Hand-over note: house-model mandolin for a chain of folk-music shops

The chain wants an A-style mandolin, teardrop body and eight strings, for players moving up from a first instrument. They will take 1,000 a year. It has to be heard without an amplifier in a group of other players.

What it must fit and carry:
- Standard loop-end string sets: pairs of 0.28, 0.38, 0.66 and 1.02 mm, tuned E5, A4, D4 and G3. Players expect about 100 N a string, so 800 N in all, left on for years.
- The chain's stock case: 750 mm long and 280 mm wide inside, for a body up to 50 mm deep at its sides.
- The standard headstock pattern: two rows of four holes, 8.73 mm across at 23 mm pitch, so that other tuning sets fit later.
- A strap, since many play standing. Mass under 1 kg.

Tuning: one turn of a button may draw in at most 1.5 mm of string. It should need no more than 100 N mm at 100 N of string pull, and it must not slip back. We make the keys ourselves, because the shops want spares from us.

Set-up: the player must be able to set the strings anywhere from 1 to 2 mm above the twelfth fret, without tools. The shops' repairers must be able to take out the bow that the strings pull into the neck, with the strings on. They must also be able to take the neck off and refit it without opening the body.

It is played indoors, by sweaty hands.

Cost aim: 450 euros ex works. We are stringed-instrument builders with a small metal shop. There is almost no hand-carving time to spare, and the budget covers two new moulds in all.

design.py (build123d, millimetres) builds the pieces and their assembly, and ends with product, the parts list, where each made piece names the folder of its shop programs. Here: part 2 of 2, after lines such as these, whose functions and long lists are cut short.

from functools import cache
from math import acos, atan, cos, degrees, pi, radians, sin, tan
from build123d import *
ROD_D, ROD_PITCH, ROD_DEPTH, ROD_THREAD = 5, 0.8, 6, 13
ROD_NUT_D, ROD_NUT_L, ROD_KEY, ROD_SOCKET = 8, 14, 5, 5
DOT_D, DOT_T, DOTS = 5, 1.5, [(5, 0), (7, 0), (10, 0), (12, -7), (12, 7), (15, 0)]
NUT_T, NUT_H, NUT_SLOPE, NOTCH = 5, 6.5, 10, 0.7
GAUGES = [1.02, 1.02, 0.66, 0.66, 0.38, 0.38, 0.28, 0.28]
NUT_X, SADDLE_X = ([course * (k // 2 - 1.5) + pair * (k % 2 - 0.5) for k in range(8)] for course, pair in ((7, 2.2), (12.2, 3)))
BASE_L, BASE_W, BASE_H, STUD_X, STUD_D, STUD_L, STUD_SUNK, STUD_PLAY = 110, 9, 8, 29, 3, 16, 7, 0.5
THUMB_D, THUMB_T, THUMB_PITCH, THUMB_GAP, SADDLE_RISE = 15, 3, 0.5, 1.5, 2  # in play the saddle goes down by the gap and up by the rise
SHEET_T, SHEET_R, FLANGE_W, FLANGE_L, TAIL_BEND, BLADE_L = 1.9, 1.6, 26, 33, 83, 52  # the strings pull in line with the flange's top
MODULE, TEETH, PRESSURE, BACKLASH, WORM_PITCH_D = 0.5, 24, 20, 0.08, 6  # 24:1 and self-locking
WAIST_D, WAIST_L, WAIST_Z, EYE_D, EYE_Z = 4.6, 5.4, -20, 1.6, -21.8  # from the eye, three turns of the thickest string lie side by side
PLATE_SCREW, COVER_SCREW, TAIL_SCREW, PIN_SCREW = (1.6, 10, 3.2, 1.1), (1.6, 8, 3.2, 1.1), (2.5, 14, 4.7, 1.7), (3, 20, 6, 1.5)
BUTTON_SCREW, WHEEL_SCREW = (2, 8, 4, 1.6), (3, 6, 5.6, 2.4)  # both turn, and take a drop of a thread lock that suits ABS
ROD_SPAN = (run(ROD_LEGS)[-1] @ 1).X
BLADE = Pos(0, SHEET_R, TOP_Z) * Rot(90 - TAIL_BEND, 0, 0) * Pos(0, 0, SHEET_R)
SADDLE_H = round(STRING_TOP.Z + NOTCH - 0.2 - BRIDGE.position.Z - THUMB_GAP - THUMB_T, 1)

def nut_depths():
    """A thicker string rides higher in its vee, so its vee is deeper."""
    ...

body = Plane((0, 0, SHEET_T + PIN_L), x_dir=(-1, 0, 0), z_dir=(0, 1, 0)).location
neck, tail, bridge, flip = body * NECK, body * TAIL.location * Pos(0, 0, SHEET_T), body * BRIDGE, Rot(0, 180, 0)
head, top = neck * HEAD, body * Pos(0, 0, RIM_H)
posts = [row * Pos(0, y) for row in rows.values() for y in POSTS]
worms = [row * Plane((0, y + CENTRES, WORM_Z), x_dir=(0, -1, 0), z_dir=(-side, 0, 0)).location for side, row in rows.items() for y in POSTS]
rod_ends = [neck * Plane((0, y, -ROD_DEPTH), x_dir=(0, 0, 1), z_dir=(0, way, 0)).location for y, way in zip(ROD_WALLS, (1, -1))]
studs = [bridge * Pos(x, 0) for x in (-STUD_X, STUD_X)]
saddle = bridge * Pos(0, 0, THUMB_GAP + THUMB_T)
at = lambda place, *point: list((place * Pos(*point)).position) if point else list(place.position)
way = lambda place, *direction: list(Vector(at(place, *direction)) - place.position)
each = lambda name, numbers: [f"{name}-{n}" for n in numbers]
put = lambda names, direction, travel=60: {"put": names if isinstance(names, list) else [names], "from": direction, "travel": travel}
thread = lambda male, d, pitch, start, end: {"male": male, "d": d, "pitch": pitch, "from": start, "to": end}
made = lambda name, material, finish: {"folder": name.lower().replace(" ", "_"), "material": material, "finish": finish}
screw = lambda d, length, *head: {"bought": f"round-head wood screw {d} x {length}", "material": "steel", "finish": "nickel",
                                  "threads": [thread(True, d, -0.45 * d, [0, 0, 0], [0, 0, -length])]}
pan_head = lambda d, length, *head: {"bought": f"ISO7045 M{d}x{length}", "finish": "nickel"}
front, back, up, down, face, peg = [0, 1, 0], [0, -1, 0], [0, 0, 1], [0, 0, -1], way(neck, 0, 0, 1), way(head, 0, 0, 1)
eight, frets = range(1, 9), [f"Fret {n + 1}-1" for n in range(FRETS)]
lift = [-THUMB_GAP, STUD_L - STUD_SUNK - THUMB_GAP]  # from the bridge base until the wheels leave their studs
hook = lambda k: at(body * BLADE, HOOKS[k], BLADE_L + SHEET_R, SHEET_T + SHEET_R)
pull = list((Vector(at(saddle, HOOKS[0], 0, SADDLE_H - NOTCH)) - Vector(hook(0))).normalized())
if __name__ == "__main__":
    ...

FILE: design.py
    def string(k):
        """From its hook over saddle and nut to the inner side of its post. The outer strings take the nearest posts."""
        r, post = GAUGES[k] / 2, posts[4 + k if k < 4 else 7 - k]
        seat = r * 2 ** 0.5
        points = [("frame", hook(k)), ("saddle", at(saddle, SADDLE_X[k], 0, SADDLE_H - NOTCH + seat)),
                  ("frame", at(neck, NUT_X[k], 0, NUT_H - nut_depths()[k] + seat)), ("frame", at(post, (WAIST_D / 2 + r) * (-1 if k < 4 else 1), 0, WAIST_Z))]
        spans = [(a, b, list((Vector(b[1]) - Vector(a[1])).normalized())) for a, b in zip(points, points[1:])]
        return [{"d": GAUGES[k], "finish": "bronze" if k < 4 else "steel", "through": [[*a, along], [*b, along]]} for a, b, along in spans]

    def tuner(n, side):
        """One plate with its keys and posts, built on the bench. Teeth, worm ends and all bores are greased; an anvil backs the inner support while a shaft is pressed in."""
        four, out = range(4 * n - 3, 4 * n + 1), way(worms[4 * n - 1], 0, 0, 1)
        return {"group": f"tuner {n}", "steps": [
            {"put": [f"{side} tuner plate-1"]}, put(each("Post", four), peg, 20), put(each("Wheel", four), [-v for v in peg], 20),
            put(each("Wheel screw", four), [-v for v in peg], 20), put(each("Worm", four), way(posts[4 * n - 1], 0, 1, 2), 20),
            *[put(each(name, four), out, 30) for name in ("Key shaft", "Button", "Button screw")]]}

    product = {
        "name": "A-style mandolin", "yearly": 1000, "stands": False,
        "pieces": {  # the wood of body and neck is made and glued bare, and finished as one
            **{name: made(name, material, finish) for material, finish, names in [
                ("maple", "#6e2e06 varnish", ["Rim", "Back", "Neck", "Board support"]),
                ("spruce", "#8f4610 varnish", ["Top"]),
                ("spruce", "spruce", ["Bass bar", "Treble bar"]),
                ("maple", "maple", ["Lining", "Filler"]),
                ("mahogany", "mahogany", ["Neck block", "Tail block"]),
                ("rosewood", "rosewood", ["Veneer", "Fingerboard", "Bridge base", "Saddle"]),
                ("ABS", "#e9dfbf plastic", ["Top binding", "Board binding"]),
                ("acrylic", "#efe8d4 plastic", ["Nut"]),
                ("ABS", "black plastic", ["Cover"]),
                ("ABS", "white plastic", ["Button"]),
                ("nickel silver", "nickel", [name[:-2] for name in frets]),
                ("zinc", "nickel", ["Treble tuner plate", "Bass tuner plate"]),
                ("free-cutting steel 11SMnPb30", "nickel", ["Key shaft", "Worm", "Post"]),
                ("brass C360", "nickel", ["Wheel", "Bushing", "End pin", "Thumbwheel"]),
                ("mild steel S235", "zinc steel", ["Rod washer"]),
                ("brass C260", "nickel", ["Tailpiece"])] for name in names},
            "Tail cover": {**made("Tail cover", "brass C260", "nickel"), "flexible": True},
            "Truss rod": {**made("Truss rod", "structural steel S355", "zinc steel"), "threads": [
                thread(True, ROD_D, ROD_PITCH, [end, 0, 0], [end + inward * ROD_THREAD, 0, 0]) for end, inward in ((0, 1), (ROD_SPAN, -1))]},
            "Rod nut": {**made("Rod nut", "brass C360", "brass"), "threads": [thread(False, ROD_D, ROD_PITCH, [0, 0, 0], [0, 0, ROD_NUT_L - ROD_SOCKET])]},
            "Anchor nut": {"bought": "ISO4032 M5"}, "Stud": {"bought": f"ROD M{STUD_D}x{STUD_L}"},
            "Wheel screw": pan_head(*WHEEL_SCREW), "Button screw": pan_head(*BUTTON_SCREW),
            "Plate screw": screw(*PLATE_SCREW), "Cover screw": screw(*COVER_SCREW), "Tail screw": screw(*TAIL_SCREW),
            "Pin screw": {"bought": f"WOOD {PIN_SCREW[0]}x{PIN_SCREW[1]}", "finish": "nickel"},
            "Dot": {"bought": f"pearl inlay dot {DOT_D} x {DOT_T}", "material": "mother of pearl", "finish": "white plastic", "grams": 0.08}},
        "bodies": {
            "frame": ["Rim-1"],  # the rod nut is turned with a key to stretch the rod and bow the neck
            **{f"key {n}": [f"{name}-{n}" for name in ("Key shaft", "Worm", "Button", "Button screw")] for n in eight},
            **{f"post {n}": [f"{name}-{n}" for name in ("Post", "Wheel", "Wheel screw")] for n in eight},
            "thumbwheel 1": ["Thumbwheel-1"], "thumbwheel 2": ["Thumbwheel-2"], "saddle": ["Saddle-1"]},
        "joins": [
            *[["Rim-1", name, "glue"] for name in ["Neck block-1", "Tail block-1", "Top binding-1", *each("Lining", range(1, 5))]],
            *[["Back-1", name, "glue"] for name in ["Rim-1", "Neck block-1", "Tail block-1", *each("Lining", (1, 2))]],
            *[["Top-1", name, "glue"] for name in ["Neck block-1", "Tail block-1", *each("Lining", (3, 4)), "Bass bar-1", "Treble bar-1", "Top binding-1", "Board support-1"]],
            *[["Neck-1", name, "glue"] for name in ["Neck block-1", "Back-1", "Veneer-1", "Filler-1", "Fingerboard-1", "Nut-1"]],
            *[["Fingerboard-1", name, "glue"] for name in ["Board support-1", "Board binding-1", *each("Dot", range(1, 7))]],
            *[["Fingerboard-1", name, "press"] for name in frets],
            *[["Neck-1", name, "press"] for name in each("Bushing", eight)],  # knurled, drawn plain
            *[[f"Key shaft-{n}", f"Worm-{n}", "press"] for n in eight],  # knurled, drawn plain
            *[["Bridge base-1", name, "glue"] for name in each("Stud", (1, 2))],
            ["Tail cover-1", "Tailpiece-1", "clamp"],
            ["Bridge base-1", "Top-1", "rests"]],  # held by the strings, not its weight, and slid to set the octave
        "joints": [
            *[{"name": f"key {n}", "type": "hinge", "on": "frame", "moves": f"key {n}", "at": at(worm), "axis": way(post, 1, 0, 0)} for n, worm, post in zip(eight, worms, posts)],
            *[{"name": f"post {n}", "type": "hinge", "on": "frame", "moves": f"post {n}", "at": at(post), "axis": way(post, 0, 0, 1)} for n, post in zip(eight, posts)],
            *[{"name": f"thumbwheel {n}", "type": "screw", "on": "frame", "moves": f"thumbwheel {n}", "at": at(stud), "axis": front, "pitch": THUMB_PITCH,
               "range": [360 * mm / THUMB_PITCH for mm in lift], "comes_out": True} for n, stud in zip((1, 2), studs)],
            # A wheel turned alone tilts the saddle in the play of its holes, which allows 6 degrees
            {"name": "saddle", "type": "slide", "on": "frame", "moves": "saddle", "at": at(saddle), "axis": front, "range": lift, "comes_out": True}],
        "couples": [{"follows": f"post {n}", "drive": f"key {n}", "ratio": -1 / TEETH, "between": [f"Wheel-{n}", f"Worm-{n}"]} for n in eight],
        "followers": [{"joint": "saddle", "between": ["Saddle-1", "Thumbwheel-1", "Thumbwheel-2"], "toward": -1}],  # the strings press it on the wheels
        "cables": [span for k in range(8) for span in string(k)],  # each string is looped on its hook and wound on its post
        "order": [
            {"put": ["Rim-1"]}, put(["Neck block-1", "Tail block-1"], front), put(each("Lining", (1, 2)), back), put(each("Lining", (3, 4)), front),
            {"group": "top", "steps": [{"put": ["Top-1"]}, put(["Bass bar-1", "Treble bar-1"], back)]},
            put("@top", front), put("Back-1", back), put("Top binding-1", front),
            {"group": "rod", "steps": [{"put": ["Truss rod-1"]}, *[put(name, way(end, 0, 0, 1), 20) for end, names in
                                                                  zip(rod_ends, (["Rod washer-1", "Rod nut-1"], ["Rod washer-2", "Anchor nut-1"])) for name in names]]},
            {"group": "neck", "steps": [{"put": ["Neck-1"]}, put("@rod", face), put("Filler-1", face), put("Veneer-1", peg)]},
            put("@neck", front, 100),  # fitted to the arch of the closed body, down on the tab of the back, with hide glue so that it can be reset
            {"group": "board", "steps": [{"put": ["Fingerboard-1"]}, *[put(names, face) for names in ("Board binding-1", each("Dot", range(1, 7)), frets)]]},
            put("Board support-1", front), put("@board", face), put("Nut-1", face),
            # Here the bindings are scraped flush, the whole is sanded, stained and varnished, the frets are levelled and the fingerboard is oiled
            put(each("Bushing", eight), peg), tuner(1, "Treble"), tuner(2, "Bass"),
            *[put(names, [-v for v in peg]) for names in ("@tuner 1", "@tuner 2", each("Plate screw", range(1, 11)))],
            put("Cover-1", peg), put(each("Cover screw", (1, 2, 3)), peg),
            put("Tailpiece-1", front), put(each("Tail screw", (1, 2, 3)), down), put("End pin-1", down), put("Pin screw-1", down),
            {"group": "bridge", "steps": [{"put": ["Bridge base-1"]}, *[put(names, front) for names in (each("Stud", (1, 2)), each("Thumbwheel", (1, 2)), "Saddle-1")]]},
            put("@bridge", front), {"put": ["Tail cover-1"], "path": [way(body * BLADE, 0, -28, 0), way(body * BLADE, 0, 0, 30)]}],
        "carries": [{"on": ["Saddle-1"], "newtons": 250, "way": back}],
        "spec": {"size": [254, None, 677], "grams": 880, "work": [{"drive": "key 1", "by": "finger", "out": "post 1", "newtons": 310}],
                 "loads": [{"on": "Tailpiece-1", "newtons": 810, "way": pull, "at": at(body * BLADE, 0, BLADE_L + SHEET_R, SHEET_T + SHEET_R)},
                           {"on": "Tailpiece-1", "newtons": 110, "way": pull, "at": hook(0)},
                           {"on": "Post-1", "newtons": 110, "way": way(head, 0, -1, 0), "at": at(posts[0], 0, 0, WAIST_Z)},
                           {"joint": "post 1", "newton_metres": 0.31}]},
        "show": [{"move": {f"key {n}": -1080 for n in range(1, 5)}, "seconds": 2}, {"move": {f"key {n}": 1080 for n in range(5, 9)}, "seconds": 2},
                 {"move": {f"thumbwheel {n}": 360 * SADDLE_RISE / THUMB_PITCH for n in (1, 2)}, "seconds": 2}],
    }
